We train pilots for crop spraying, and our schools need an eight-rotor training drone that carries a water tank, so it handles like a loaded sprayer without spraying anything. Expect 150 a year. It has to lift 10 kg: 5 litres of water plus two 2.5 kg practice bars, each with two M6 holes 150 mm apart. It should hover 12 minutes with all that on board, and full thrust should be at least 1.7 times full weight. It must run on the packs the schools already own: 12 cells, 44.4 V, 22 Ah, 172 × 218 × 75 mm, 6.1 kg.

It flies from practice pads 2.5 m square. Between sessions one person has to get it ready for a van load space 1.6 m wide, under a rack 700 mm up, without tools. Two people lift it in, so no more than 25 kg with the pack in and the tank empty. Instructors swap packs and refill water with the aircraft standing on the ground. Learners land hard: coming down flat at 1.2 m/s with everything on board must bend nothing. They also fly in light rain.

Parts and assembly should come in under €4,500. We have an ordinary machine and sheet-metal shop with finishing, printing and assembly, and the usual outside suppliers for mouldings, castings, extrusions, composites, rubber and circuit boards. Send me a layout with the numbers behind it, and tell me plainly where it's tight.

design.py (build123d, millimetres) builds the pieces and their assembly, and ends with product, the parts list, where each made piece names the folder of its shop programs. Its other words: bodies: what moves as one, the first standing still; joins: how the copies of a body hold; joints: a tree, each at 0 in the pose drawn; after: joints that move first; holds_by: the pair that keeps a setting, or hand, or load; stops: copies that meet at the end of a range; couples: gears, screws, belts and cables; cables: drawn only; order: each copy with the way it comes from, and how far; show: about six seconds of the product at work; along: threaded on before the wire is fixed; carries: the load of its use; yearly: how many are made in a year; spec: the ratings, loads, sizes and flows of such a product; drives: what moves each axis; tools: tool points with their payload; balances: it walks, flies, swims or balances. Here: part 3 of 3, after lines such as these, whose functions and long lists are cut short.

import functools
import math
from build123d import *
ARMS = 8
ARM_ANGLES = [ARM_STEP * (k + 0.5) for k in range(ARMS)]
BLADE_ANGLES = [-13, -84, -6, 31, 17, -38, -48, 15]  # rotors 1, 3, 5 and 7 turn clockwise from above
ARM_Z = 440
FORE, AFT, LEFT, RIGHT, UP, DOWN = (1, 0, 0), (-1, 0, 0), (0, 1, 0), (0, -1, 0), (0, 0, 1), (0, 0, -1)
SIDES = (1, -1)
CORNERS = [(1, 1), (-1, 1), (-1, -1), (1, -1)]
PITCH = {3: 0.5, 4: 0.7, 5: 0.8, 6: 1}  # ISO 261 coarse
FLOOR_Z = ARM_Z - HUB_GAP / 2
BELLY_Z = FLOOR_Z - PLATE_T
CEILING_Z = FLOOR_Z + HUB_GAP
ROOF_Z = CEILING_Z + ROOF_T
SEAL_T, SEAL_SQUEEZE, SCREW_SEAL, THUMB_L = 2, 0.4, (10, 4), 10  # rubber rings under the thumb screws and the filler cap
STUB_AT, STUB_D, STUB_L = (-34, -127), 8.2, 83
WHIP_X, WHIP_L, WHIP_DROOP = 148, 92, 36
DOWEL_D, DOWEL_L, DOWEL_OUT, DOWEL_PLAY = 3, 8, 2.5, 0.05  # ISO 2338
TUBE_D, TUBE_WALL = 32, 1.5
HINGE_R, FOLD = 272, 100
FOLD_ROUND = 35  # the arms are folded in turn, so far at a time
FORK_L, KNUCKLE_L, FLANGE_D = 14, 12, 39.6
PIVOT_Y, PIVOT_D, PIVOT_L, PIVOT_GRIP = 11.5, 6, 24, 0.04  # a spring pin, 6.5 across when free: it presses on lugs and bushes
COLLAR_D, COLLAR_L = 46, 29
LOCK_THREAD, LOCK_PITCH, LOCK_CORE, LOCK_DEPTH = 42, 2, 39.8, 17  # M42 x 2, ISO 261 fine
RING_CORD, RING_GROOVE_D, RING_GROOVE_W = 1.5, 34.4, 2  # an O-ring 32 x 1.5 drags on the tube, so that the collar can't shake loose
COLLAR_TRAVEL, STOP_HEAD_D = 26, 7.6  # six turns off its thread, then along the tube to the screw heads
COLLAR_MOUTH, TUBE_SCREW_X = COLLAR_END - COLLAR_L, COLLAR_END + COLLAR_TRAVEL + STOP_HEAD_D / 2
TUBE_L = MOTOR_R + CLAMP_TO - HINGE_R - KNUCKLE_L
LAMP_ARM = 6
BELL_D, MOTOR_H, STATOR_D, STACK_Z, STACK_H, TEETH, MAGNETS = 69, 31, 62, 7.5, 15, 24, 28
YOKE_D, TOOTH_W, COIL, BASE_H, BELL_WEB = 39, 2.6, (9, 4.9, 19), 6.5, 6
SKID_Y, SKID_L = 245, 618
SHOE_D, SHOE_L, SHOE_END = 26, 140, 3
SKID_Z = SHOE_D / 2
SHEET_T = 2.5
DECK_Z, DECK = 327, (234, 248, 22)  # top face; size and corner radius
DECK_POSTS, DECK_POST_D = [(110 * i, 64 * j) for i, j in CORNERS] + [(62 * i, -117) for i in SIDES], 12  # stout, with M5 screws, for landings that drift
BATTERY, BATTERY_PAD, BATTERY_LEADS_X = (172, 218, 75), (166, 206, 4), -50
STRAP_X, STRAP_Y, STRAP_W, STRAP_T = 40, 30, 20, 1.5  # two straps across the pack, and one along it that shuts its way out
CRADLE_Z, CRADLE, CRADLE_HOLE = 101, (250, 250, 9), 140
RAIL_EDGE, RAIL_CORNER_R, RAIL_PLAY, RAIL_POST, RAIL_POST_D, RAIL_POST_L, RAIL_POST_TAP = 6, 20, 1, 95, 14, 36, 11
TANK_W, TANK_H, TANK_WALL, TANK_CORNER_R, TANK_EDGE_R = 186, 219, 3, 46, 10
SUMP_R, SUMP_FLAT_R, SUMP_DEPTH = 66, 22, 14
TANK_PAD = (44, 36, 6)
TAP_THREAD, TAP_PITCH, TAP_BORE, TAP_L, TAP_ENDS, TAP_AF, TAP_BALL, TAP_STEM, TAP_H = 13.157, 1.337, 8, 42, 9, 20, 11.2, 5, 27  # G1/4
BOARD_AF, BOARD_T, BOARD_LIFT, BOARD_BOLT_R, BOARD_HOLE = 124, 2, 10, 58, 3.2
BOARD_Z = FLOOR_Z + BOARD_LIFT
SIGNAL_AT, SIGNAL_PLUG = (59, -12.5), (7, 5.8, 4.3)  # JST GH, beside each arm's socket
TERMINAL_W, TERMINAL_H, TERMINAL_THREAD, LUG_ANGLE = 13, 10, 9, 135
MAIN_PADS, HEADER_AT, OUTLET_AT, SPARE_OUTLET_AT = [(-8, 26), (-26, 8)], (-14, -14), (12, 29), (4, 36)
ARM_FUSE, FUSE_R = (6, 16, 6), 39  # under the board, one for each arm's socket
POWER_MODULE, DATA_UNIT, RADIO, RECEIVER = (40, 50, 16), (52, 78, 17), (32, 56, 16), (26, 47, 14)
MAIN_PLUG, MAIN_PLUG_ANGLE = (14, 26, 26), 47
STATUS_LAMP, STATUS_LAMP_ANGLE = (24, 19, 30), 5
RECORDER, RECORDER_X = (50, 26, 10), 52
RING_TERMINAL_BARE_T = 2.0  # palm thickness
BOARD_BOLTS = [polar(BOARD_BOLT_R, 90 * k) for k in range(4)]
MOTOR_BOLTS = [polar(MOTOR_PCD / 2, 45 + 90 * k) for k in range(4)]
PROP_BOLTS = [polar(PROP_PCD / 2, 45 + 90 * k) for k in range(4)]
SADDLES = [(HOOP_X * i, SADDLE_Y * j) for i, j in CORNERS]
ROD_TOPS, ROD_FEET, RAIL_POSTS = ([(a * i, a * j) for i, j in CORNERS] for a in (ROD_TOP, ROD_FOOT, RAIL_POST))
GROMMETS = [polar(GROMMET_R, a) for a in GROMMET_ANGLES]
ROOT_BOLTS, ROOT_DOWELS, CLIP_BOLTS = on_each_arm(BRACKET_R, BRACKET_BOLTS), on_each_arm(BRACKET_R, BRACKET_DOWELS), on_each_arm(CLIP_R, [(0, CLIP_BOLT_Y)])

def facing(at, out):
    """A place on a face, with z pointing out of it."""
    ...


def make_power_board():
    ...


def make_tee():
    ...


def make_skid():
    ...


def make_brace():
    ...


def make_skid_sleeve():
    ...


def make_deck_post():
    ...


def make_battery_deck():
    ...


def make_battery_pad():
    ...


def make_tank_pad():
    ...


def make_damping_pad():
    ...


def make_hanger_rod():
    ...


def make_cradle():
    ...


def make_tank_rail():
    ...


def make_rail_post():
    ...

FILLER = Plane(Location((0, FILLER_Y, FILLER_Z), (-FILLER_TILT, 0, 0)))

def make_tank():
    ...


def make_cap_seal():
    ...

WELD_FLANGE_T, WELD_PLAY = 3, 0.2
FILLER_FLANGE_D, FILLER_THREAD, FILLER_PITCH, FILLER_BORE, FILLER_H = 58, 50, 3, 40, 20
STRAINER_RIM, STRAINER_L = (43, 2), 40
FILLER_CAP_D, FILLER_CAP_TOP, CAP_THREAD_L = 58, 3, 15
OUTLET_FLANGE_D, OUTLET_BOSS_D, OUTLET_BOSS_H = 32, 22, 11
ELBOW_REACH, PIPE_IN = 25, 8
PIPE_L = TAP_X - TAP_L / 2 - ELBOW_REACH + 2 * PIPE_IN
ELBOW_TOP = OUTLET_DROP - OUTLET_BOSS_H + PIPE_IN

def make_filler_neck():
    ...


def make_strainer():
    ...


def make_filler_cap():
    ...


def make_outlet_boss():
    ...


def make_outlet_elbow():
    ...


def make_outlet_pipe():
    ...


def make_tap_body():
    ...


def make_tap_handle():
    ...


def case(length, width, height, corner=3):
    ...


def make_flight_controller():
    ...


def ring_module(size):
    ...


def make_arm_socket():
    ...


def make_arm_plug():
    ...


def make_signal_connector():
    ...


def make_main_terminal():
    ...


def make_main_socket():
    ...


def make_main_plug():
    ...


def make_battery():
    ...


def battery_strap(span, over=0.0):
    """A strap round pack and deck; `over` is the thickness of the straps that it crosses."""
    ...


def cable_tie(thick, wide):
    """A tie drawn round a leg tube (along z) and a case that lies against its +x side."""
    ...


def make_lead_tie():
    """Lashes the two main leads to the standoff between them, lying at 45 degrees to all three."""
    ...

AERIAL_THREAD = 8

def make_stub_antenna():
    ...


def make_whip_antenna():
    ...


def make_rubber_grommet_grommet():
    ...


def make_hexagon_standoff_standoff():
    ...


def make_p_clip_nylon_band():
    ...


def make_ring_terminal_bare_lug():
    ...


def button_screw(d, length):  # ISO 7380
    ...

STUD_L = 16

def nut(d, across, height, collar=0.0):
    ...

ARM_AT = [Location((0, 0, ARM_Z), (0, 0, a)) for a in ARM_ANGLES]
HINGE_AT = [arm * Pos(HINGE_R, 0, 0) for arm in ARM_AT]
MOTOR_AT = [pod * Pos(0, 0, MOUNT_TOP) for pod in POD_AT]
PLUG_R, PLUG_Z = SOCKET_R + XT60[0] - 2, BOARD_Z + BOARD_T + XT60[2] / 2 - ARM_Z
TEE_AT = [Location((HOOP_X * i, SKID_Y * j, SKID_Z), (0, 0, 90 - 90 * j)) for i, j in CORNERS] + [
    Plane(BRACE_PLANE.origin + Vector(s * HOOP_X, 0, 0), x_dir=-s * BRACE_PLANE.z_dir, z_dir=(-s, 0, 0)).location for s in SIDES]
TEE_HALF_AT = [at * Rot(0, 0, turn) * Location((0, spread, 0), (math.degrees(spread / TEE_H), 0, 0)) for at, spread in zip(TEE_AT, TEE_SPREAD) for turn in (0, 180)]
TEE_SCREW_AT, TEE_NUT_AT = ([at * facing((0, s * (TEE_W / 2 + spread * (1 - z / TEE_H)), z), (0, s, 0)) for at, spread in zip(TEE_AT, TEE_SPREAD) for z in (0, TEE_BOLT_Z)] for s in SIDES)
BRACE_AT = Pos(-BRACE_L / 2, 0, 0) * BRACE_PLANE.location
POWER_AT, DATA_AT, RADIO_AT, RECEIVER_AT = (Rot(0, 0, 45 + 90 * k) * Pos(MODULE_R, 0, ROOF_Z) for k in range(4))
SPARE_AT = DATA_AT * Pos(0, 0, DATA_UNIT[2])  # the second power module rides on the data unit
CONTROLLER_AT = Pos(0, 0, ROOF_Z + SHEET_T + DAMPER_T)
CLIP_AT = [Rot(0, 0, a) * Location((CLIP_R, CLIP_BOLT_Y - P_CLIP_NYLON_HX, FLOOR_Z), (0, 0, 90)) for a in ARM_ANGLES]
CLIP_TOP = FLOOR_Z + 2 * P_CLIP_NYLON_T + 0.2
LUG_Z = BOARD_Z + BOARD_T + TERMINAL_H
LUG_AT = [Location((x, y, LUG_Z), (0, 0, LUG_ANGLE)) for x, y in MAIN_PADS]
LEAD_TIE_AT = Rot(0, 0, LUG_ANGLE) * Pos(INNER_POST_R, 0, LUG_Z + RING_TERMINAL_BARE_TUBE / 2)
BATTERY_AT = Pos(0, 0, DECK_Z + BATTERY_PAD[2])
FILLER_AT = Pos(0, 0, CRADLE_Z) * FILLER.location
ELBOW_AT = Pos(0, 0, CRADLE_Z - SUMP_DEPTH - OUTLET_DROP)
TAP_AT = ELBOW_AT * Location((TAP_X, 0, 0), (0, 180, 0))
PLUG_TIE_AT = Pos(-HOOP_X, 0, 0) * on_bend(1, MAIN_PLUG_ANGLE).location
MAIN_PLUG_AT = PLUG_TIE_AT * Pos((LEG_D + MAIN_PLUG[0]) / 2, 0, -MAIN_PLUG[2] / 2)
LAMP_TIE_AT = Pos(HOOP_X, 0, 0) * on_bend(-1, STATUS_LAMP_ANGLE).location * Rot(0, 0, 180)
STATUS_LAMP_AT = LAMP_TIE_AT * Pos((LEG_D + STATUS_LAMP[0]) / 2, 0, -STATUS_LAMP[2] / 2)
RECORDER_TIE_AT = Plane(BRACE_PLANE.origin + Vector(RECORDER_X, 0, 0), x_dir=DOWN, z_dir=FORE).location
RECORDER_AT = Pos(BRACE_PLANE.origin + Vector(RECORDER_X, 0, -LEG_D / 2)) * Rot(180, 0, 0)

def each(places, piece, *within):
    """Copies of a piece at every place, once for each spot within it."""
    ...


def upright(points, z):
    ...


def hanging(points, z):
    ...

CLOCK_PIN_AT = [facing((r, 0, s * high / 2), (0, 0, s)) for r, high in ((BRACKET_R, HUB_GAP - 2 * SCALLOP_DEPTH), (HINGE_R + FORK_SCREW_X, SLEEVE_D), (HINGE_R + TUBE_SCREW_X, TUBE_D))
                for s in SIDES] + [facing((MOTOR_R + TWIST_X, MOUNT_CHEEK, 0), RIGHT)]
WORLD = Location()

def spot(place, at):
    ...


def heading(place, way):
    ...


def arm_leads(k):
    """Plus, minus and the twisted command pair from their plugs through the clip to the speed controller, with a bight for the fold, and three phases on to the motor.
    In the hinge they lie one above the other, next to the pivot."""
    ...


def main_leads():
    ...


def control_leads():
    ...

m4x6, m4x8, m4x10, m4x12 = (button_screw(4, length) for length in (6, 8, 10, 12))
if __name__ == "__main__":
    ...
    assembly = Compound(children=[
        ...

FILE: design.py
        *each(TEE_HALF_AT, make_tee()),  # Tee
        *each(TEE_SCREW_AT, button_screw(4, 30)),  # Tee screw
        *each(TEE_NUT_AT, nut(4, 7, 3.2, 1.8)),  # Tee nut
        *each([Pos(-SKID_L / 2, s * SKID_Y, SKID_Z) for s in SIDES], make_skid()),  # Skid
        *each([facing((i * (SKID_L / 2 + SHOE_END), j * SKID_Y, SKID_Z), (i, 0, 0)) for i, j in CORNERS], make_skid_sleeve()),  # Skid sleeve
        BRACE_AT * make_brace(),  # Brace-1

        *each(upright(DECK_POSTS, DECK_Z), make_deck_post()),  # Deck post
        *each(upright(DECK_POSTS, FLOOR_Z), button_screw(5, 10)),  # Deck post screw
        Pos(0, 0, DECK_Z - SHEET_T) * make_battery_deck(),  # Battery deck-1
        *each(hanging(DECK_POSTS, DECK_Z - SHEET_T), button_screw(5, 10)),  # Deck screw
        *each([Location((x, y, CRADLE_Z), (0, 0, 45 + 90 * k)) for k, (x, y) in enumerate(ROD_FEET)], make_hanger_rod()),  # Hanger rod
        *each(upright(ROD_TOPS, DECK_Z) + hanging(ROD_FEET, CRADLE_Z - SHEET_T), button_screw(5, 10)),  # Rod screw
        Pos(0, 0, CRADLE_Z - SHEET_T) * make_cradle(),  # Cradle-1
        *each(upright(RAIL_POSTS, CRADLE_Z), make_rail_post()),  # Rail post
        Pos(0, 0, CRADLE_Z + RAIL_POST_L) * make_tank_rail(),  # Tank rail-1
        *each(upright(RAIL_POSTS, CRADLE_Z + RAIL_POST_L + SHEET_T) + hanging(RAIL_POSTS, CRADLE_Z - SHEET_T), m4x12),  # Rail screw
        Pos(0, 0, CRADLE_Z) * make_tank(),  # Tank-1
        Pos(0, 0, DECK_Z - SHEET_T - TANK_PAD[2]) * make_tank_pad(),  # Tank pad-1
        FILLER_AT * make_filler_neck(),  # Filler neck-1
        FILLER_AT * Pos(0, 0, FILLER_H) * make_strainer(),  # Strainer-1
        FILLER_AT * Pos(0, 0, FILLER_H) * make_cap_seal(),  # Cap seal-1
        FILLER_AT * Pos(0, 0, FILLER_H + SEAL_T - SEAL_SQUEEZE) * make_filler_cap(),  # Filler cap-1
        Pos(0, 0, CRADLE_Z - SUMP_DEPTH) * make_outlet_boss(),  # Outlet boss-1
        ELBOW_AT * make_outlet_elbow(),  # Outlet elbow-1
        ELBOW_AT * Pos(ELBOW_REACH - PIPE_IN, 0, 0) * make_outlet_pipe(),  # Outlet pipe-1
        TAP_AT * make_tap_body(),  # Drain tap-1
        TAP_AT * Rot(0, 0, -90) * make_tap_handle(),  # Tap handle-1

        Pos(0, 0, DECK_Z) * make_battery_pad(),  # Battery pad-1
        BATTERY_AT * make_battery(),  # Battery-1
        *each([Pos(0, s * STRAP_Y, DECK_Z - SHEET_T) for s in SIDES], battery_strap(BATTERY[0])),  # Battery strap
        Location((STRAP_X, 0, DECK_Z - SHEET_T), (0, 0, 90)) * battery_strap(BATTERY[1], STRAP_T),  # Lengthwise strap-1
        MAIN_PLUG_AT * make_main_socket(),  # Main socket-1
        MAIN_PLUG_AT * make_main_plug(),  # Main plug-1
        PLUG_TIE_AT * cable_tie(*MAIN_PLUG[:2]),  # Socket tie-1
        *each(upright(GROMMETS, FLOOR_Z), make_rubber_grommet_grommet()),  # Grommet
        *each(upright(BOARD_BOLTS, FLOOR_Z), make_hexagon_standoff_standoff()),  # Board spacer
        *each(hanging(BOARD_BOLTS, BELLY_Z) + upright(BOARD_BOLTS, BOARD_Z + BOARD_T), button_screw(3, 6)),  # Board screw
        Pos(0, 0, BOARD_Z) * make_power_board(),  # Power board-1
        *each(ARM_AT, case(*ARM_FUSE, corner=1), Location((FUSE_R, 0, BOARD_Z - ARM_Z), (180, 0, 0))),  # Arm fuse
        *each(ARM_AT, make_arm_socket(), Pos(PLUG_R, 0, PLUG_Z)),  # Arm socket
        *each(ARM_AT, make_arm_plug(), Pos(PLUG_R, 0, PLUG_Z)),  # Arm plug
        *each(ARM_AT, make_signal_connector(), Pos(*SIGNAL_AT, BOARD_Z + BOARD_T - ARM_Z)),  # Signal connector
        *each(upright(MAIN_PADS, BOARD_Z + BOARD_T), make_main_terminal()),  # Main terminal
        *each(LUG_AT, make_ring_terminal_bare_lug()),  # Main lug
        *each(upright(MAIN_PADS, LUG_Z + RING_TERMINAL_BARE_T), button_screw(6, 10)),  # Lug screw
        LEAD_TIE_AT * Rot(0, 45, 90) * make_lead_tie(),  # Lead tie-1
        *each(CLIP_AT, make_p_clip_nylon_band()),  # Cable clip
        *each(upright(CLIP_BOLTS, CLIP_TOP), m4x6),  # Clip screw
        Pos(0, 0, ROOF_Z + SHEET_T) * make_damping_pad(),  # Damping pad-1
        CONTROLLER_AT * make_flight_controller(),  # Flight controller-1
        *each([POWER_AT, SPARE_AT], ring_module(POWER_MODULE)),  # Power module
        DATA_AT * ring_module(DATA_UNIT),  # Data unit-1
        RADIO_AT * ring_module(RADIO),  # Telemetry radio-1
        RECEIVER_AT * ring_module(RECEIVER),  # Receiver-1
        Pos(*STUB_AT, ROOF_Z) * make_stub_antenna(),  # Stub antenna-1
        Pos(WHIP_X, 0, BELLY_Z) * make_whip_antenna(),  # Whip antenna-1
        *each([facing((*STUB_AT, CEILING_Z), DOWN), Pos(WHIP_X, 0, FLOOR_Z)], nut(6, 10, 3)),  # Antenna nut
        STATUS_LAMP_AT * case(*STATUS_LAMP),  # Status lamp-1
        LAMP_TIE_AT * cable_tie(*STATUS_LAMP[:2]),  # Lamp tie-1
        RECORDER_AT * case(*RECORDER),  # Track recorder-1
        RECORDER_TIE_AT * cable_tie(RECORDER[2], RECORDER[1]),  # Recorder tie-1
    ])


# ---------------------------------------------------------------- product

def made(folder, material, finish, **more):
    return {"folder": folder, "material": material, "finish": finish, **more}


def unit(name, material, finish, grams, **more):
    return {"bought": name, "material": material, "finish": finish, "grams": grams, **more}


def fastener(name):
    return {"bought": name, "finish": "black stainless steel"}


def thread(male, d, start, end, pitch=None):
    return {"male": male, "d": d, "pitch": pitch or PITCH[d], "from": list(start), "to": list(end)}


def pipe_thread(male, mouth, way, length=TAP_ENDS + 1):
    return thread(male, TAP_THREAD, mouth, Vector(mouth) + Vector(way) * length, TAP_PITCH)


def of_arm(k, *names):
    """Arm k's copies of the pieces named; (name, n) for a piece of which each arm has n."""
    pairs = [name if isinstance(name, tuple) else (name, 1) for name in names]
    return [f"{name}-{k * n + i + 1}" for name, n in pairs for i in range(n)]


def numbered(name, count, first=1):
    return [f"{name}-{first + i}" for i in range(count)]


def propeller(k):
    return f"Propeller {'CCW' if k % 2 else 'CW'}-{k // 2 + 1}"


def put(copies, way=None, travel=30, place=WORLD):
    step = {"put": [copies] if isinstance(copies, str) else copies}
    return {**step, "from": heading(place, way), "travel": travel} if way else step


def from_both_sides(copies, place):
    return [put(copies[0::2], LEFT, 12, place), put(copies[1::2], RIGHT, 12, place)]


MOTOR_FIXED = ("Motor base", "Motor stator", "Motor winding", ("Bearing outer ring", 2))
MOTOR_TURNING = ("Motor bell", ("Bearing inner ring", 2), "Shaft screw")


def clocking_pins(k):
    """Arm k's pins: above and below at bracket, fork and knuckle, and one in the motor mount."""
    return of_arm(k, ("Clocking pin", len(CLOCK_PIN_AT)))


def from_above_and_below(copies):
    return [put(copies[0::2], UP, 12), put(copies[1::2], DOWN, 12)]


def root_steps(k):
    n, arm = k + 1, ARM_AT[k]
    return [{"group": f"root {n}", "steps": [
        put(f"Root bracket-{n}"), put(of_arm(k, ("Bracket dowel", 2)), DOWN, 12), put(f"Root sleeve-{n}", FORE, 50, arm), put(f"Hinge fork-{n}", FORE, 60, arm),
        *from_above_and_below(clocking_pins(k)[:4]), *from_both_sides(of_arm(k, ("Sleeve screw", 2), ("Fork screw", 2)), arm)]},
        put(f"@root {n}", UP, 60)]


def arm_steps(k):
    n, arm, pins = k + 1, ARM_AT[k], clocking_pins(k)
    bowl = [{"group": "lamp bowl", "steps": [put(f"Pod bowl-{n}"), put("Heading lamp-1", DOWN)]}, put("@lamp bowl", DOWN)] if k == LAMP_ARM else [put(f"Pod bowl-{n}", DOWN)]
    return [
        {"group": f"boom {n}", "steps": [put(f"Hinge knuckle-{n}"), *from_above_and_below(of_arm(k, ("Pivot bush", 2))), put(f"Arm tube-{n}", FORE, 60, arm), *from_above_and_below(pins[4:6])]},
        put(f"@boom {n}", FORE, 30, arm), put(f"Pivot pin-{n}", UP, 45),
        {"group": f"collar {n}", "steps": [put(f"Latch collar-{n}"), put(f"Collar ring-{n}", FORE, 10, arm)]},
        put(f"@collar {n}", FORE, TUBE_L + COLLAR_L, arm), *from_both_sides(of_arm(k, ("Tube screw", 2)), arm),
        {"group": f"drive {n}", "steps": [
            put(f"Motor mount-{n}"), put(of_arm(k, *MOTOR_FIXED, *MOTOR_TURNING), UP), put(of_arm(k, ("Motor screw", 4)), DOWN, 50),
            put(f"Speed controller-{n}", DOWN, 40), put(of_arm(k, ("Controller screw", 2)), DOWN)]},
        put(f"@drive {n}", FORE, 40, arm), put(pins[-1], RIGHT, 20, arm), put(of_arm(k, ("Pinch screw", 2)), DOWN),
        *bowl, put(f"Anti-twist screw-{n}", DOWN), put(f"Pod cowl-{n}", UP, 70), put(of_arm(k, ("Pod screw", 3)), DOWN, 45)]


def tee_steps(k):
    near, far = of_arm(k, ("Tee", 2))
    return [put(near, LEFT, 15, TEE_AT[k]), put(far, RIGHT, 15, TEE_AT[k]), put(of_arm(k, ("Tee screw", 2)), LEFT, 40, TEE_AT[k]), put(of_arm(k, ("Tee nut", 2)), RIGHT, 15, TEE_AT[k])]


def hoop_at(x):
    return f"Leg hoop-{1 if x > 0 else 2}"


def tied(*copies):
    return {"put": list(copies), "in_place": "tied"}


ALLOY, HARD_ALLOY, ANODISED, BLACK, LAMINATE = "aluminium 6061-T6", "aluminium 7075-T6", "black anodised", "#1d1d24 plastic", "phenolic laminate"
MOTOR = "brushless outrunner motor 6215, 170 KV, 50 V 40 A, on sealed bearings 6800"
PROPELLER = "carbon propeller 23 x 8.8 in, balanced, solid hub with 10 mm bore and four M3 holes on 20 mm"
TAP = "mini ball valve G1/4, male to female, T handle, 15 bar"
ANTI_SPARK = "anti-spark battery connector QS12, 2 poles, 60 V 250 A"
TIE = unit("cable tie 3.6 x 200, nylon, 180 N", "pa66", "black plastic", 0.9, flexible=True)
NUMBERS = range(1, ARMS + 1)
PINNED = [pair for pair in (("Root bracket", "Root sleeve"), ("Root sleeve", "Hinge fork"), ("Arm tube", "Hinge knuckle")) for _ in SIDES] + [("Motor mount", "Arm tube")]
UNSCREWED = 360 * COLLAR_TRAVEL / LOCK_PITCH

# In hover all rotors run alike; to yaw, one hand runs faster.
SPIN = [1 if k % 2 else -1 for k in range(ARMS)]
PARKED = [(arm - blade) % 180 for arm, blade in zip(ARM_ANGLES, BLADE_ANGLES)]


def before_folding(k):
    """Collars off and propellers along their arms. The arms are folded in three rounds, so the next two are already part of the way."""
    ahead = [(k + i) % ARMS + 1 for i in range(4)]
    return {f"rotor {n}": PARKED[n - 1] for n in ahead} | {f"latch {n}.turn": UNSCREWED for n in ahead[:3]} | {f"fold {ahead[1]}": 2 * FOLD_ROUND, f"fold {ahead[2]}": FOLD_ROUND}


product = {
    "name": "Eight-rotor training drone with tank",
    "yearly": 150,
    "pieces": {
        "Lower plate": made("lower_plate", HARD_ALLOY, ANODISED),
        "Upper plate": made("upper_plate", HARD_ALLOY, ANODISED),
        "Side panel": made("side_panel", LAMINATE, BLACK),
        "Controller tray": made("controller_tray", "aluminium 5052-H32", ANODISED),
        "Hub standoff": made("hub_standoff", ALLOY, "red anodised"),
        "Dome post": made("dome_post", ALLOY, "red anodised"),
        "Dome gasket": made("dome_gasket", "foam", "black foam"),  # closed-cell EPDM
        "Dome": made("dome", "ASA", "#26262f plastic"),
        "Screw seal": made("screw_seal", "rubber EPDM", "black rubber"),
        "Mast foot": made("mast_foot", ALLOY, ANODISED),
        "Mast": made("mast", HARD_ALLOY, ANODISED),
        "Root bracket": made("root_bracket", ALLOY, ANODISED),
        "Root sleeve": made("root_sleeve", ALLOY, ANODISED),
        "Hinge fork": made("hinge_fork", HARD_ALLOY, ANODISED, threads=[thread(True, LOCK_THREAD, (0, 0, 0), (-FORK_L, 0, 0), LOCK_PITCH)]),
        "Hinge knuckle": made("hinge_knuckle", HARD_ALLOY, ANODISED),
        "Pivot bush": made("pivot_bush", "phosphor bronze", "bronze"),
        "Latch collar": made("latch_collar", ALLOY, ANODISED, threads=[thread(False, LOCK_THREAD, (COLLAR_MOUTH, 0, 0), (COLLAR_MOUTH + LOCK_DEPTH, 0, 0), LOCK_PITCH)]),  # its thread is greased
        "Arm tube": made("arm_tube", HARD_ALLOY, ANODISED),
        "Motor mount": made("motor_mount", ALLOY, ANODISED),
        "Pod bowl": made("pod_bowl", "PA6", BLACK),
        "Pod cowl": made("pod_cowl", "PA6", BLACK),
        "Propeller cap": made("propeller_cap", ALLOY, ANODISED),
        "Leg saddle": made("leg_saddle", ALLOY, ANODISED),
        "Leg cap": made("leg_cap", ALLOY, ANODISED),
        "Saddle liner": made("saddle_liner", "rubber EPDM", "black rubber"),
        "Leg hoop": made("leg_hoop", HARD_ALLOY, ANODISED),
        "Tee": made("tee", ALLOY, ANODISED),
        "Skid": made("skid", ALLOY, ANODISED),
        "Skid sleeve": made("skid_sleeve", "rubber EPDM", "black rubber"),
        "Brace": made("brace", ALLOY, ANODISED),
        "Deck post": made("deck_post", ALLOY, "aluminium"),
        "Battery deck": made("battery_deck", HARD_ALLOY, ANODISED),
        "Hanger rod": made("hanger_rod", ALLOY, ANODISED),
        "Cradle": made("cradle", HARD_ALLOY, ANODISED),
        "Rail post": made("rail_post", "acetal (POM)", "white plastic"),
        "Tank rail": made("tank_rail", "aluminium 5052-H32", ANODISED),
        "Tank": made("tank", "HDPE", "#dfe2da plastic"),
        "Cap seal": made("cap_seal", "rubber EPDM", "black rubber"),
        "Tank pad": made("tank_pad", "foam", "black foam"),
        "Battery pad": made("battery_pad", "foam", "black foam"),
        "Damping pad": made("damping_pad", "foam", "grey foam"),
        "Power board": made("power_board", "FR4", "green"),

        # Screws, studs and thumb screws in tapped metal carry a locking patch or thread locker, which their names and the joins leave out
        **{name: fastener("ISO7380 M4x10") for name in ("Lower plate screw", "Motor screw", "Anti-twist screw", "Saddle screw")},
        **{name: fastener("ISO7380 M4x12") for name in ("Tray screw", "Rail screw")},
        **{name: fastener("ISO7380 M4x6") for name in ("Sleeve screw", "Fork screw", "Clip screw")},
        **{name: fastener("ISO4762 M3x14") for name in ("Pinch screw", "Controller screw")},
        "Upper plate screw": fastener("ISO7380 M4x8"),
        "Tube screw": fastener("ISO7380 M4x5"),
        "Mast screw": fastener("ISO7380 M3x8"),
        "Tee nut": fastener("ISO10511 M4"),
        "Pod screw": fastener("TAPPING 2.9x13"),
        "Propeller screw": fastener("ISO7380 M3x12"),
        "Hoop screw": fastener("ISO7380 M4x20"),
        **{name: fastener("ISO7380 M5x10") for name in ("Rod screw", "Deck post screw", "Deck screw")},
        "Tee screw": fastener("ISO7380 M4x30"),
        "Lug screw": fastener("ISO7380 M6x10"),
        "Board screw": fastener("ISO7380 M3x6"),
        "Post stud": fastener(f"ISO4026 M4x{STUD_L}"),
        "Antenna nut": fastener("ISO4035 M6"),
        "Bracket dowel": {"bought": f"ISO2338 {DOWEL_D}x{DOWEL_L}", "finish": "stainless steel"},
        "Collar ring": {"bought": f"ORING {TUBE_D}x{RING_CORD}"},
        "Pivot pin": unit("slotted spring pin ISO 8752 6 x 24, heavy duty, 26 kN", "spring steel", "zinc flake steel", 3.1),
        "Clocking pin": unit("slotted spring pin ISO 8752 3 x 5, heavy duty, 6.3 kN", "spring steel", "zinc flake steel", 0.16),
        "Mast pin": unit("slotted spring pin ISO 8752 2 x 10, heavy duty, austenitic stainless A4", "stainless steel 316", "stainless steel", 0.15),  # not magnetic: the upper one lies in the compass's case
        "Propeller CW": unit(f"{PROPELLER}, clockwise", "carbon composite", BLACK, 55),
        "Propeller CCW": unit(f"{PROPELLER}, counter-clockwise", "carbon composite", BLACK, 55),
        "Thumb screw": unit("knurled thumb screw M4 x 10, with collar, head 16 x 9.5", "stainless steel 303", "stainless steel", 8.5, threads=[thread(True, 4, (0, 0, 0), (0, 0, -THUMB_L))]),
        "Board spacer": unit("hexagon standoff M3 x 10, female-female, 5.5 across flats, brass", "brass", "brass", 1.8,
                             threads=[thread(False, 3, (0, 0, z), (0, 0, BOARD_LIFT / 2)) for z in (0, BOARD_LIFT)]),

        "Motor base": unit(MOTOR, "aluminium 7075", ANODISED, 36, threads=[thread(False, 4, (x, y, 0), (x, y, BASE_H)) for x, y in MOTOR_BOLTS]),
        "Motor stator": unit(MOTOR, "silicon steel", "steel", 135),
        "Motor winding": unit(MOTOR, "copper", "copper", 70),
        "Motor bell": unit(MOTOR, "aluminium and steel", "aluminium", 105, threads=[thread(False, 3, (x, y, MOTOR_H), (x, y, MOTOR_H - BELL_WEB)) for x, y in PROP_BOLTS]),
        "Bearing outer ring": unit(MOTOR, "bearing steel 100Cr6", "steel", 3.5),
        "Bearing inner ring": unit(MOTOR, "bearing steel 100Cr6", "steel", 2),
        "Shaft screw": unit(MOTOR, "stainless steel 304", "stainless steel", 2.4),
        "Speed controller": unit("brushless motor driver (ESC), 12S, 50.4 V 60 A, potted, with current limit and opto-isolated input", "aluminium", ANODISED, 62),  # on thermal paste; the mount and the arm are its heat sink
        "Battery": unit("lithium polymer battery pack 12S, 44.4 V 22 Ah 25C, with 200 A slow fuse, protection board and thermistor", "cased pouch cells", "#1b1f28 plastic", 6100),
        "Battery strap": unit("hook-and-loop battery strap 20 x 600", "fabric", "black fabric", 14, flexible=True),
        "Lengthwise strap": unit("hook-and-loop battery strap 20 x 750", "fabric", "black fabric", 17, flexible=True),
        "Main socket": unit(ANTI_SPARK, "PA6-GF30 V0", "#a89ca4 plastic", 22),
        "Main plug": unit(ANTI_SPARK, "PA6-GF30 V0", "#a89ca4 plastic", 22),
        "Main terminal": unit("press-fit screw terminal M6, 25 pins, 250 A", "brass", "tin", 13, threads=[thread(False, 6, (0, 0, TERMINAL_H), (0, 0, TERMINAL_H - TERMINAL_THREAD))]),
        "Main lug": unit("bare ring terminal 16 mm2, M6", "copper, tinned", "tin", 4.9),
        "Cable clip": unit("nylon P-clip 7 mm, 10 wide, M4, black", "pa6", "black plastic", 0.7, flexible=True),
        "Arm fuse": unit("surface-mount fuse 40 A, 60 V DC, 2 kA breaking capacity", "ceramic", "white plastic", 2),
        "Arm socket": unit("board connector XT60PW, 60 A", "PA6 V0", "yellow plastic", 4),
        "Arm plug": unit("cable plug XT60, 60 A", "PA6 V0", "yellow plastic", 4),
        "Signal connector": unit("board connector JST GH, 2 poles, side entry, with its latching plug", "PA6 V0", "white plastic", 0.3),
        "Flight controller": unit("flight controller, 8 motor outputs, two inertial units, barometer and two power inputs, 5 V 3 W", "aluminium", "aluminium", 50),
        "Power module": unit("power module, DC converter 18 to 60 V in, 5 V 5 A out", "aluminium", "aluminium", 45),
        "Data unit": unit("flight data unit with CAN hub, 5 V 1 W", "aluminium", "aluminium", 70),
        "Telemetry radio": unit("telemetry radio 900 MHz, 5 V 2 W", "aluminium", ANODISED, 35),
        "Receiver": unit("radio control receiver 2.4 GHz, 5 V 0.5 W", "ABS", "black plastic", 16),
        "Satellite antenna": unit("satellite positioning antenna with compass, 5 V 0.5 W", "ASA", BLACK, 34),
        "Stub antenna": unit("stub antenna 900 MHz, bulkhead mount", "TPE", BLACK, 12, threads=[thread(True, 6, (0, 0, 0), (0, 0, -AERIAL_THREAD))]),
        "Whip antenna": unit("whip antenna 2.4 GHz, bulkhead mount", "TPE", BLACK, 6, threads=[thread(True, 6, (0, 0, 0), (0, 0, AERIAL_THREAD))]),
        "Status lamp": unit("status LED and USB module, 5 V 1 W", "PC", BLACK, 16),
        "Track recorder": unit("track recorder with mobile data link, 5 V 1 W", "ASA", BLACK, 20),
        "Heading lamp": unit("navigation LED, 5 V 0.3 W", "PC", "#9aa59a plastic", 2),
        "Socket tie": TIE, "Lamp tie": TIE, "Recorder tie": TIE, "Lead tie": TIE,
        "Grommet": unit("rubber grommet for a 20 mm hole, 20 x 15, 3 mm panel", "rubber", "black rubber", 2, flexible=True),
        "Antenna grommet": unit("rubber grommet for a 12 mm hole, 12 x 8, 2 mm panel", "rubber", "black rubber", 0.95, flexible=True),
        "Filler neck": unit("spin-weld filler neck, 50 mm", "HDPE", "#dfe2da plastic", 16, threads=[thread(True, FILLER_THREAD, (0, 0, FILLER_H), (0, 0, WELD_FLANGE_T), FILLER_PITCH)]),
        "Strainer": unit("lift-out strainer basket for a 50 mm filler neck", "PP", "black plastic", 7),
        "Filler cap": unit("vented tank cap with one-way breather, 50 mm", "PP", "#4a2630 plastic", 15, threads=[thread(False, FILLER_THREAD, (0, 0, -CAP_THREAD_L), (0, 0, 0), FILLER_PITCH)]),
        "Outlet boss": unit("spin-weld tank boss, G1/4 female", "HDPE", "#dfe2da plastic", 4, threads=[pipe_thread(False, (0, 0, -OUTLET_BOSS_H), UP, OUTLET_BOSS_H + TANK_WALL)]),
        "Outlet elbow": unit("elbow G1/4, male to female", "PP", "#6d706c plastic", 8, threads=[pipe_thread(True, (0, 0, ELBOW_TOP), DOWN), pipe_thread(False, (ELBOW_REACH, 0, 0), AFT, TAP_ENDS + 2)]),
        "Outlet pipe": unit(f"pipe nipple G1/4 x {PIPE_L:g}", "PVC", "#6d706c plastic", 12, threads=[pipe_thread(True, (0, 0, 0), FORE), pipe_thread(True, (PIPE_L, 0, 0), AFT)]),
        "Drain tap": unit(TAP, "brass", "nickel", 62, threads=[pipe_thread(False, (TAP_L / 2, 0, 0), AFT, TAP_ENDS)]),
        "Tap handle": unit(TAP, "aluminium", "#2a5a9a paint", 7),
    },
    "bodies": {
        "frame": ["Lower plate-1"],
        **{f"arm {k + 1}": of_arm(k, "Hinge knuckle", ("Pivot bush", 2), "Arm tube", ("Tube screw", 2), "Motor mount", ("Pinch screw", 2), ("Motor screw", 4), "Speed controller", ("Controller screw", 2), "Pod bowl", "Pod cowl",
                                  "Anti-twist screw", ("Pod screw", 3), *MOTOR_FIXED) + clocking_pins(k)[4:] + ["Heading lamp-1"] * (k == LAMP_ARM) for k in range(ARMS)},
        **{f"rotor {k + 1}": of_arm(k, *MOTOR_TURNING, "Propeller cap", ("Propeller screw", 4)) + [propeller(k)] for k in range(ARMS)},
        **{f"latch {n}": [f"Latch collar-{n}", f"Collar ring-{n}"] for n in NUMBERS},
        "tap": ["Tap handle-1"],
    },
    "joins": [
        *[[f"{a}-{n}", f"{b}-{n}", how] for n in NUMBERS for a, b, how in (
            ("Root sleeve", "Root bracket", "glue"), ("Hinge fork", "Root sleeve", "glue"), ("Hinge knuckle", "Arm tube", "glue"), ("Pivot pin", "Hinge fork", "press"),
            ("Motor mount", "Arm tube", "clamp"))],
        *[[f"Arm plug-{n}", f"Arm socket-{n}", "press"] for n in NUMBERS],  # held by its sprung contacts, and pulled by hand
        *[[copy, f"{seat}-{k + 1}", "press"] for k in range(ARMS) for name, seat in (("Pivot bush", "Hinge knuckle"), ("Bracket dowel", "Root bracket")) for copy in of_arm(k, (name, 2))],
        *[[pin, f"{seat}-{k + 1}", "press"] for k in range(ARMS) for pin, seats in zip(clocking_pins(k), PINNED) for seat in seats],
        *[[pin, "Mast-1", "press"] for pin in numbered("Mast pin", 2)],
        *[[copy, "Power board-1", "solder"] for copy in numbered("Arm socket", ARMS) + numbered("Signal connector", ARMS) + numbered("Arm fuse", ARMS)],
        *[[terminal, "Power board-1", "press"] for terminal in numbered("Main terminal", 2)],
        *[join for n, (x, _) in enumerate(SADDLES, 1) for join in ([f"Leg cap-{n}", f"Saddle liner-{n}", "clamp"], [f"Saddle liner-{n}", hoop_at(x), "press"])],
        *[[f"Skid sleeve-{k + 1}", f"Skid-{k // 2 + 1}", "press"] for k in range(4)],
        *[[f"{name}-1", "Upper plate-1", "glue"] for name in ("Dome gasket", "Power module", "Data unit", "Telemetry radio", "Receiver")],  # adhesive tape, which peels off
        ["Flight controller-1", "Damping pad-1", "glue"], ["Damping pad-1", "Controller tray-1", "glue"], ["Power module-2", "Data unit-1", "glue"],  # the same tape
        *[[strap, "Battery-1", "tie"] for strap in numbered("Battery strap", 2) + ["Lengthwise strap-1"]],  # drawn tight through a buckle and shut by hook and loop
        *[[tie, other, "tie"] for tie, *others in (("Socket tie-1", "Main socket-1", "Leg hoop-2"), ("Lamp tie-1", "Status lamp-1", "Leg hoop-1"), ("Recorder tie-1", "Track recorder-1", "Brace-1")) for other in others],
        ["Lead tie-1", "Hub standoff-6", "tie"],
        ["Battery pad-1", "Battery deck-1", "glue"], ["Tank pad-1", "Battery deck-1", "glue"],
        ["Mast-1", "Mast foot-1", "glue"], ["Satellite antenna-1", "Mast-1", "glue"], ["Heading lamp-1", f"Pod bowl-{LAMP_ARM + 1}", "glue"],
        *[[grommet, "Lower plate-1", "snap"] for grommet in numbered("Grommet", 3)], ["Antenna grommet-1", "Dome-1", "snap"],
        ["Filler neck-1", "Tank-1", "weld"], ["Outlet boss-1", "Tank-1", "weld"],  # spin welds; the pipe threads are sealed with PTFE tape
    ],
    "joints": [
        *[{"name": f"latch {n}", "type": "turn-slide", "on": f"arm {n}", "moves": f"latch {n}", "at": list(hinge.position), "axis": heading(hinge, FORE),
           "range": [0, COLLAR_TRAVEL], "holds_by": [f"Collar ring-{n}", f"Arm tube-{n}"]} for n, hinge in zip(NUMBERS, HINGE_AT)],
        # The arms fold level round the hub while the aircraft stands on its skids. The spring pin grips its bushes with about 3 N m, so an arm stays where it is put.
        *[{"name": f"fold {n}", "type": "hinge", "on": "frame", "moves": f"arm {n}", "at": spot(hinge, (0, PIVOT_Y, 0)), "axis": UP, "range": [0, FOLD],
           "after": before_folding(n - 1), "holds_by": [f"Pivot pin-{n}", f"Pivot bush-{2 * n}"]} for n, hinge in zip(NUMBERS, HINGE_AT)],
        *[{"name": f"rotor {n}", "type": "hinge", "on": f"arm {n}", "moves": f"rotor {n}", "at": spot(motor, (0, 0, STACK_Z + STACK_H / 2)), "axis": UP} for n, motor in zip(NUMBERS, MOTOR_AT)],
        {"name": "drain", "type": "hinge", "on": "frame", "moves": "tap", "at": list(TAP_AT.position), "axis": DOWN, "range": [0, 90], "holds_by": ["Tap handle-1", "Drain tap-1"]},
    ],
    "couples": [{"follows": f"latch {n}.slide", "drive": f"latch {n}.turn", "ratio": LOCK_PITCH / 360, "between": [f"Latch collar-{n}", f"Hinge fork-{n}"]} for n in NUMBERS],
    "stops": [stop for n in NUMBERS for stop in (
        {"joint": f"fold {n}", "at": 0, "between": [f"Hinge knuckle-{n}", f"Hinge fork-{n}"]}, {"joint": f"fold {n}", "at": FOLD, "between": [f"Hinge knuckle-{n}", f"Hinge fork-{n}"]},
        {"joint": f"latch {n}.slide", "at": 0, "between": [f"Latch collar-{n}", f"Hinge knuckle-{n}"]}, {"joint": f"latch {n}.slide", "at": COLLAR_TRAVEL, "between": [f"Latch collar-{n}", f"Tube screw-{2 * n}"]})],
    # Direct drive at 0.056 N m/A: 1.3 N m is 23 A, 2.2 N m is 39 A. A rotor lifts about 37 N at 3,400 rpm for 1.0 N m, and 73 N at 4,800 rpm for 2.0 N m.
    "drives": [{"joint": f"rotor {n}", "by": [f"Motor stator-{n}", f"Motor bell-{n}"], "rated": 1.3, "peak": 2.2, "speed": 28800, "brake": False} for n in NUMBERS],
    "tools": [{"on": "Cradle-1", "at": [0, 0, CRADLE_Z + RAIL_POST_L], "payload_kg": 10}],  # 5 litres of water in the tank, and 5 kg of training weights on the cradle's four M6 holes
    "balances": True,
    "carries": [{"on": ["Cradle-1"], "newtons": 100}],
    # 44.4 V, 86 A in hover and 240 A for seconds at peak: battery with its 200 A slow fuse > anti-spark plug (the hard isolator) > ring lugs on the power board, in 16 mm2 silicone wire.
    #   A 40 A fuse for each of the eight sockets > 14 AWG pair through the arm > 60 A speed controller > three phase leads > motor. The drives are sensorless, with no brake, encoder or fan.
    #   Two fused outlets, 2 A each > one power module each.
    # 5 V, 5 A from either of the two power modules > flight controller > one bus lead each to data unit, radio, receiver, satellite antenna and status lamp, and on to the track recorder.
    #   The heading lamp hangs on its speed controller's lamp output. Coaxial leads join the radio to the stub and the receiver to the whip.
    # Commands: flight controller > ten-way lead > power board > a twisted pair of signal and ground in each arm > speed controller; these plugs latch. The transmitter's stop switch cuts all eight.
    # Each arm's leads wear spiral wrap from the clip through the hinge, which guards them and pushes the 20 mm that a fold draws back into the hub.
    # The phase and lamp leads have bullet plugs; only the wires are drawn
    "cables": [cable for k in range(ARMS) for cable in arm_leads(k)] + main_leads() + control_leads(),
    "order": [
        put("Lower plate-1"), put(numbered("Grommet", 3), UP), put("Whip antenna-1", DOWN), put("Antenna nut-2", UP),
        put(numbered("Board spacer", 4), UP), put(numbered("Board screw", 4), DOWN),
        put(numbered("Leg saddle", 4), DOWN), put(numbered("Saddle screw", 8), UP), put(numbered("Deck post", 6), DOWN), put(numbered("Deck post screw", 6), UP),
        *[step for k in range(ARMS) for step in root_steps(k)],
        put(numbered("Hub standoff", 8), UP, 60), put(numbered("Lower plate screw", 40), DOWN), put(numbered("Side panel", ARMS), UP, 60),
        {"group": "landing gear", "steps": [
            put(numbered("Leg hoop", 2)), *[{**put(f"Saddle liner-{n}"), "along": hoop_at(x)} for n, (x, _) in enumerate(SADDLES, 1)],
            put(numbered("Skid", 2), DOWN), put("Brace-1", RIGHT, 40), *[step for k in range(len(TEE_AT)) for step in tee_steps(k)],
            put(["Skid sleeve-1", "Skid sleeve-4"], FORE, SHOE_L + 10), put(["Skid sleeve-2", "Skid sleeve-3"], AFT, SHOE_L + 10)]},
        put("@landing gear", DOWN, 100), put(numbered("Leg cap", 4), DOWN), put(numbered("Hoop screw", 8), DOWN),
        {"group": "deck", "steps": [put("Battery deck-1"), put(numbered("Hanger rod", 4), DOWN), put(numbered("Rod screw", 4), UP), put("Battery pad-1", UP), put("Tank pad-1", DOWN)]},
        put("@deck", DOWN, 340), put(numbered("Deck screw", 6), DOWN),
        {"group": "tank", "steps": [
            put("Cradle-1"), put(numbered("Rail post", 4), UP), put(numbered("Rail screw", 4, 5), DOWN), put("Tank rail-1", UP), put(numbered("Rail screw", 4), UP),
            {"group": "vessel", "steps": [put("Tank-1"), put("Filler neck-1", UP, 15, FILLER_AT), put("Outlet boss-1", DOWN)]},
            put("@vessel", UP, 80), put("Outlet elbow-1", DOWN), put("Outlet pipe-1", FORE), put(["Drain tap-1", "Tap handle-1"], FORE)]},
        put("@tank", DOWN, 340), put(numbered("Rod screw", 4, 5), DOWN),
        *[{**put(copy), "path": [list(FILLER.z_dir * (STRAINER_L + 5)), [0, 150, 0]]} for copy in ("Strainer-1", "Cap seal-1", "Filler cap-1")],
        {"group": "roof", "steps": [put("Upper plate-1"), put("Stub antenna-1", UP), put("Antenna nut-1", DOWN)]},
        put("@roof", UP), put(numbered("Upper plate screw", 4 * ARMS), UP), put(numbered("Post stud", 4), UP), put(numbered("Dome post", 4), UP),
        {"group": "board", "steps": [put("Power board-1"), put(numbered("Arm socket", ARMS) + numbered("Signal connector", ARMS) + numbered("Main terminal", 2), UP), put(numbered("Arm fuse", ARMS), DOWN)]},
        put("@board", UP, 120), put(numbered("Board screw", 4, 5), UP, 60),
        put(numbered("Main lug", 2), UP, 60), put(numbered("Lug screw", 2), UP, 60), tied("Lead tie-1"),
        *[step for k in range(ARMS) for step in (*arm_steps(k), put(f"Arm plug-{k + 1}", FORE, 15, ARM_AT[k]))],
        put(numbered("Cable clip", ARMS), UP, 60), put(numbered("Clip screw", ARMS), UP, 60),
        put("Controller tray-1", UP, 100), put(numbered("Tray screw", 4), UP),
        put(["Dome gasket-1", "Damping pad-1", "Power module-1", "Data unit-1", "Telemetry radio-1", "Receiver-1"], UP, 100), put(["Flight controller-1", "Power module-2"], UP, 100),
        {"group": "mast", "steps": [put("Mast foot-1"), put("Mast-1", UP), put("Satellite antenna-1", UP), put(numbered("Mast pin", 2), LEFT)]}, put("@mast", UP), put(numbered("Mast screw", 3), DOWN),
        put(["Status lamp-1", "Track recorder-1"], RIGHT, 50), tied("Lamp tie-1", "Recorder tie-1"),
        {"group": "cover", "steps": [put("Dome-1"), put("Antenna grommet-1", UP, 50)]},
        put("@cover", UP, 140), put(numbered("Screw seal", 4), UP, 50), put(numbered("Thumb screw", 4), UP, 50),
        put([propeller(k) for k in range(ARMS)], UP), put(numbered("Propeller cap", ARMS), UP), put(numbered("Propeller screw", 4 * ARMS), UP),
        put("Battery-1", LEFT, 400), tied(*numbered("Battery strap", 2)), tied("Lengthwise strap-1"),
        put(["Main socket-1", "Main plug-1"], LEFT, 120), tied("Socket tie-1"),  # the plug is on the battery's leads, and is pulled by hand
    ],
    "show": [
        {"move": {f"rotor {k + 1}": SPIN[k] * 1080 for k in range(ARMS)}, "seconds": 2.4, "steady": True},
        {"move": {f"rotor {k + 1}": SPIN[k] * 1620 + 180 + PARKED[k] for k in range(ARMS)}, "seconds": 1.2, "steady": True},
        {"move": {f"latch {n}.turn": UNSCREWED for n in NUMBERS} | {"drain": 90}, "seconds": 0.6},
        {"move": {f"fold {n}": FOLD for n in NUMBERS}, "seconds": 1.2},
        {"move": {f"fold {n}": 0 for n in NUMBERS}, "seconds": 1.2},
        {"move": {f"latch {n}.turn": 0 for n in NUMBERS} | {"drain": 0}, "seconds": 0.5},
    ],
    "spec": {
        "grams": 20400,  # an estimate: 14.3 kg bare and a 6.1 kg battery, with the tank empty
        "size": [None, None, 600], "volts": 44.4, "watts": 3800, "run_hours": 0.2,
        "loads": [{"on": "Motor mount-1", "newtons": 74, "way": UP, "at": spot(MOTOR_AT[0], (0, 0, 0))}],
        "flows": [{"of": "water", "bar": 0.03, "in": [0, 0, CRADLE_Z], "out": spot(TAP_AT, (2 - TAP_L / 2, 0, 0)), "open": {"drain": 90}, "shut": {"drain": 0}, "bore": 6}],
    },
}
